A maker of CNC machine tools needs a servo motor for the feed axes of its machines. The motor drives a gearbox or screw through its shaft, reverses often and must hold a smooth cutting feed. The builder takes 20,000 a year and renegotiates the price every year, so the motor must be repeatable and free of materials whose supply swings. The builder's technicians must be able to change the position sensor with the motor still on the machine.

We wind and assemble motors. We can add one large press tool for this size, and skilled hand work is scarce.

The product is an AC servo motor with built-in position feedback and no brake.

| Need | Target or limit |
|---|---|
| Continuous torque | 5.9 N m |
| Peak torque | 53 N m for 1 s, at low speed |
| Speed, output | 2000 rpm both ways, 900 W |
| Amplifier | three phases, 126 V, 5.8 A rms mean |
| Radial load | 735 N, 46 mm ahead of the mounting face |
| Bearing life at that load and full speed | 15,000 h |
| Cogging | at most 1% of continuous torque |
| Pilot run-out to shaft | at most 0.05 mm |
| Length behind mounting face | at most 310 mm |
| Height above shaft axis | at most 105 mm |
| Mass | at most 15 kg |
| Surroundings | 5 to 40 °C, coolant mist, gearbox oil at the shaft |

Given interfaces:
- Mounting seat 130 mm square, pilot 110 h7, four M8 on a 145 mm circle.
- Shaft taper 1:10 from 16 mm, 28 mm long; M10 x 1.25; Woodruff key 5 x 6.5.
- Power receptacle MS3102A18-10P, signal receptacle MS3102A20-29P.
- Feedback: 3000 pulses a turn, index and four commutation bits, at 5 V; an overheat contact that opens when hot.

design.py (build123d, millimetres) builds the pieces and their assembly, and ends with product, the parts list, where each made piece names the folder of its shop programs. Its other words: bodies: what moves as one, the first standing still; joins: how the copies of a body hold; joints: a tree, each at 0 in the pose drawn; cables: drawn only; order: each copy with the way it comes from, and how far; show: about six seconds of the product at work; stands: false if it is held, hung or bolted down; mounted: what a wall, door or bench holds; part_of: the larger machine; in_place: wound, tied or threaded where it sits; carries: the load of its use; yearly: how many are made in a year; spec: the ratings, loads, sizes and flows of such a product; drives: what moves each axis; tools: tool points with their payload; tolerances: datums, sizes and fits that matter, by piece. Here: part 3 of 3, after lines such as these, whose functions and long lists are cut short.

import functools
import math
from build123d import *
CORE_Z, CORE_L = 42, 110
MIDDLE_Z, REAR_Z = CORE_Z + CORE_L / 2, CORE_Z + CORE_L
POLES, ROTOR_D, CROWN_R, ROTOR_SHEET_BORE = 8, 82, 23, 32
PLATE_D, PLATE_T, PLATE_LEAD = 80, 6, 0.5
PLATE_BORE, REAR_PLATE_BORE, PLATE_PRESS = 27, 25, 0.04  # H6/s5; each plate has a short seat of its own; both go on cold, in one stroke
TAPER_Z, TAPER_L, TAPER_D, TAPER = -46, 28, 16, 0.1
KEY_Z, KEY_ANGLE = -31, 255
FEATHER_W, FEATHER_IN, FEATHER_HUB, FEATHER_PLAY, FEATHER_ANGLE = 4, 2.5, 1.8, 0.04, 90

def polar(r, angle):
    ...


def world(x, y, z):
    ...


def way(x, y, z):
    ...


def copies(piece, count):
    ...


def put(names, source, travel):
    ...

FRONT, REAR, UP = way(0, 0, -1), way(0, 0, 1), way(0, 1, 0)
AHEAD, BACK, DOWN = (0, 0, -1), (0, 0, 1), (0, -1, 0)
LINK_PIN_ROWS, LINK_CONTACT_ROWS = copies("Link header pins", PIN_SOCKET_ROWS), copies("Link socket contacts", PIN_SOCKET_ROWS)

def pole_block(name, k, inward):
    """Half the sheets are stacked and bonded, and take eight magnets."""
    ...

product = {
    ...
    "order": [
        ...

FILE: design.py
        put(["@rear end"], REAR, 40),
        put(copies("Tie bolt", 4), FRONT, 215),  # then both ends of the frame are turned on a mandrel in the core's bore, with the winding shielded
        put("Power gasket", UP, 10),
        put([f"Power receptacle {part}-1" for part in ("shell", "insert", "pins")], UP, 25),
        put(copies("Power receptacle screw", 4), UP, 35),
        {"group": "rotor", "steps": [
            {"put": ["Shaft-1"]},
            put(["Pack key-1", "Coupling key-1"], way(*polar(1, KEY_ANGLE + FEATHER_ANGLE), 0), 10),
            {"group": "pole pack", "steps": [
                pole_block("front block", 0, REAR),
                pole_block("rear block", 1, FRONT),
                {"put": ["@front block"]},
                put(["@rear block"], REAR, 10),  # a Hall probe sets like poles in line, and a north pole behind the keyway
                put(copies("Rotor rod", POLES), FRONT, 130),
                put("End plate", FRONT, 15),
                put("Rear end plate", REAR, 15)]},  # clamped, riveted and cured in a non-magnetic ring that centres the poles on the plates' bores
            put(["@pole pack"], REAR, 190),  # then it is balanced
            put(["Front bearing inner ring-1", "Front bearing outer ring-1"], FRONT, 90),
            put("Circlip", FRONT, 75),
            put(["Rear bearing inner ring-1", "Rear bearing outer ring-1"], REAR, 30),
            put("Coupling", REAR, 15)]},
        put(["@rotor"], REAR, 285),
        put("Snap ring", FRONT, 80),  # the rotor is pushed 4 mm on until the groove stands clear, and then drawn back
        put("Bearing retainer", FRONT, 75),
        put(copies("Retainer screw", 4), FRONT, 40),
        {"group": "holder", "steps": [{"put": ["Bearing holder-1"]}, put("Lead grommet", REAR, 15), put("Wave washer", FRONT, 20)]},
        put(["@holder"], REAR, 35),
        put(copies("Holder screw", 4), REAR, 25),
        put(["Oil seal-1", "Oil seal spring-1"], FRONT, 65),
        put("Key", way(*polar(1, KEY_ANGLE), 0), 70),
        {"group": "encoder", "steps": [
            {"put": ["Encoder housing-1"]},
            {"group": "spindle", "steps": [{"put": ["Encoder shaft-1"]}, put(["Encoder bearing inner ring-1", "Encoder bearing outer ring-1"], REAR, 25)]},
            put(["@spindle"], FRONT, 25),
            put(["Encoder bearing inner ring-2", "Encoder bearing outer ring-2"], REAR, 15),
            put("Disc hub", REAR, 10),
            put("Spring plate", FRONT, 15),
            put(copies("Spring plate screw", 3), FRONT, 20),
            put("Code disc", REAR, 20),
            {"group": "sensor", "steps": [{"put": ["Sensor board-1"]}, put("Light sensor", REAR, 10), put(["Link header body-1", *LINK_PIN_ROWS], REAR, 10)]},
            put(["@sensor"], way(*DOWN), 25),  # it slides in under the disc, and is trimmed under the jig's lamp
            put(copies("Sensor board screw", 2), REAR, 25),
            put("Dust ring", REAR, 25),
            put("Emitter", REAR, 15),
            {"group": "electronics", "steps": [{"put": ["Main board-1"]}, put(["Signal socket-1", "Overheat socket-1"], REAR, 10), put(["Link socket strip-1", *LINK_CONTACT_ROWS], FRONT, 10)]},
            put(["@electronics"], REAR, 10),
            put(copies("Main board screw", 3), REAR, 35)]},
        put(["@encoder"], REAR, 20),
        put("Encoder bolt", REAR, 55),
        put(copies("Phasing washer", 3), REAR, 35),
        put(copies("Phasing screw", 3), REAR, 45),
        put(["Overheat plug-1", "Signal plug-1"], REAR, 10),
        put("Cap gasket", REAR, 50),
        {"group": "cover", "steps": [
            {"put": ["Cap-1"]},
            put(copies("Limiter", 4), REAR, 60),
            put("Signal gasket", UP, 10),
            put([f"Signal receptacle {part}-1" for part in ("shell", "insert", "pins")], UP, 25),
            put(copies("Signal receptacle screw", 4), UP, 35)]},
        put(["@cover"], REAR, 50),
        put(copies("Cap screw", 4), REAR, 70),
        put("Access plug", REAR, 10),
        put(["Rating label-1", "Warning label-1", "Serial label-1"], UP, 40),
        put("Encoder label", way(*polar(1, 135), 0), 40),
    ],
    "show": [{"move": {"shaft": 90}, "seconds": 0.8}, {"move": {"shaft": 1080}, "seconds": 2.5, "steady": True}, {"move": {"shaft": -180}, "seconds": 1.8}, {"move": {"shaft": 0}, "seconds": 0.9}],
    "tolerances": {
        "Shaft": {"features": [{"at": [(bore + PLATE_PRESS) / 2, 0, z], "size": "js5"} for bore, z in ((PLATE_BORE, CORE_Z - PLATE_T / 2), (REAR_PLATE_BORE, REAR_Z + PLATE_T / 2))]},
        **{plate: {"features": [{"at": [0, 0, PLATE_T / 2], "size": "H6"}]} for plate in ("End plate", "Rear end plate")},
    },
    "spec": {
        "size": [130, 337, 160],
        "grams": 13600,
        "volts": 126,
        "watts": 900,
        "mates": [["Front bracket-1", "PCD 145"], ["Shaft-1", "M10x1.25"]],
        "loads": [{"on": "Shaft-1", "newtons": 735, "way": [0, 0, -1], "at": world(0, 0, TAPER_Z)}, {"joint": "shaft", "newton_metres": 5.9}],
    },
}
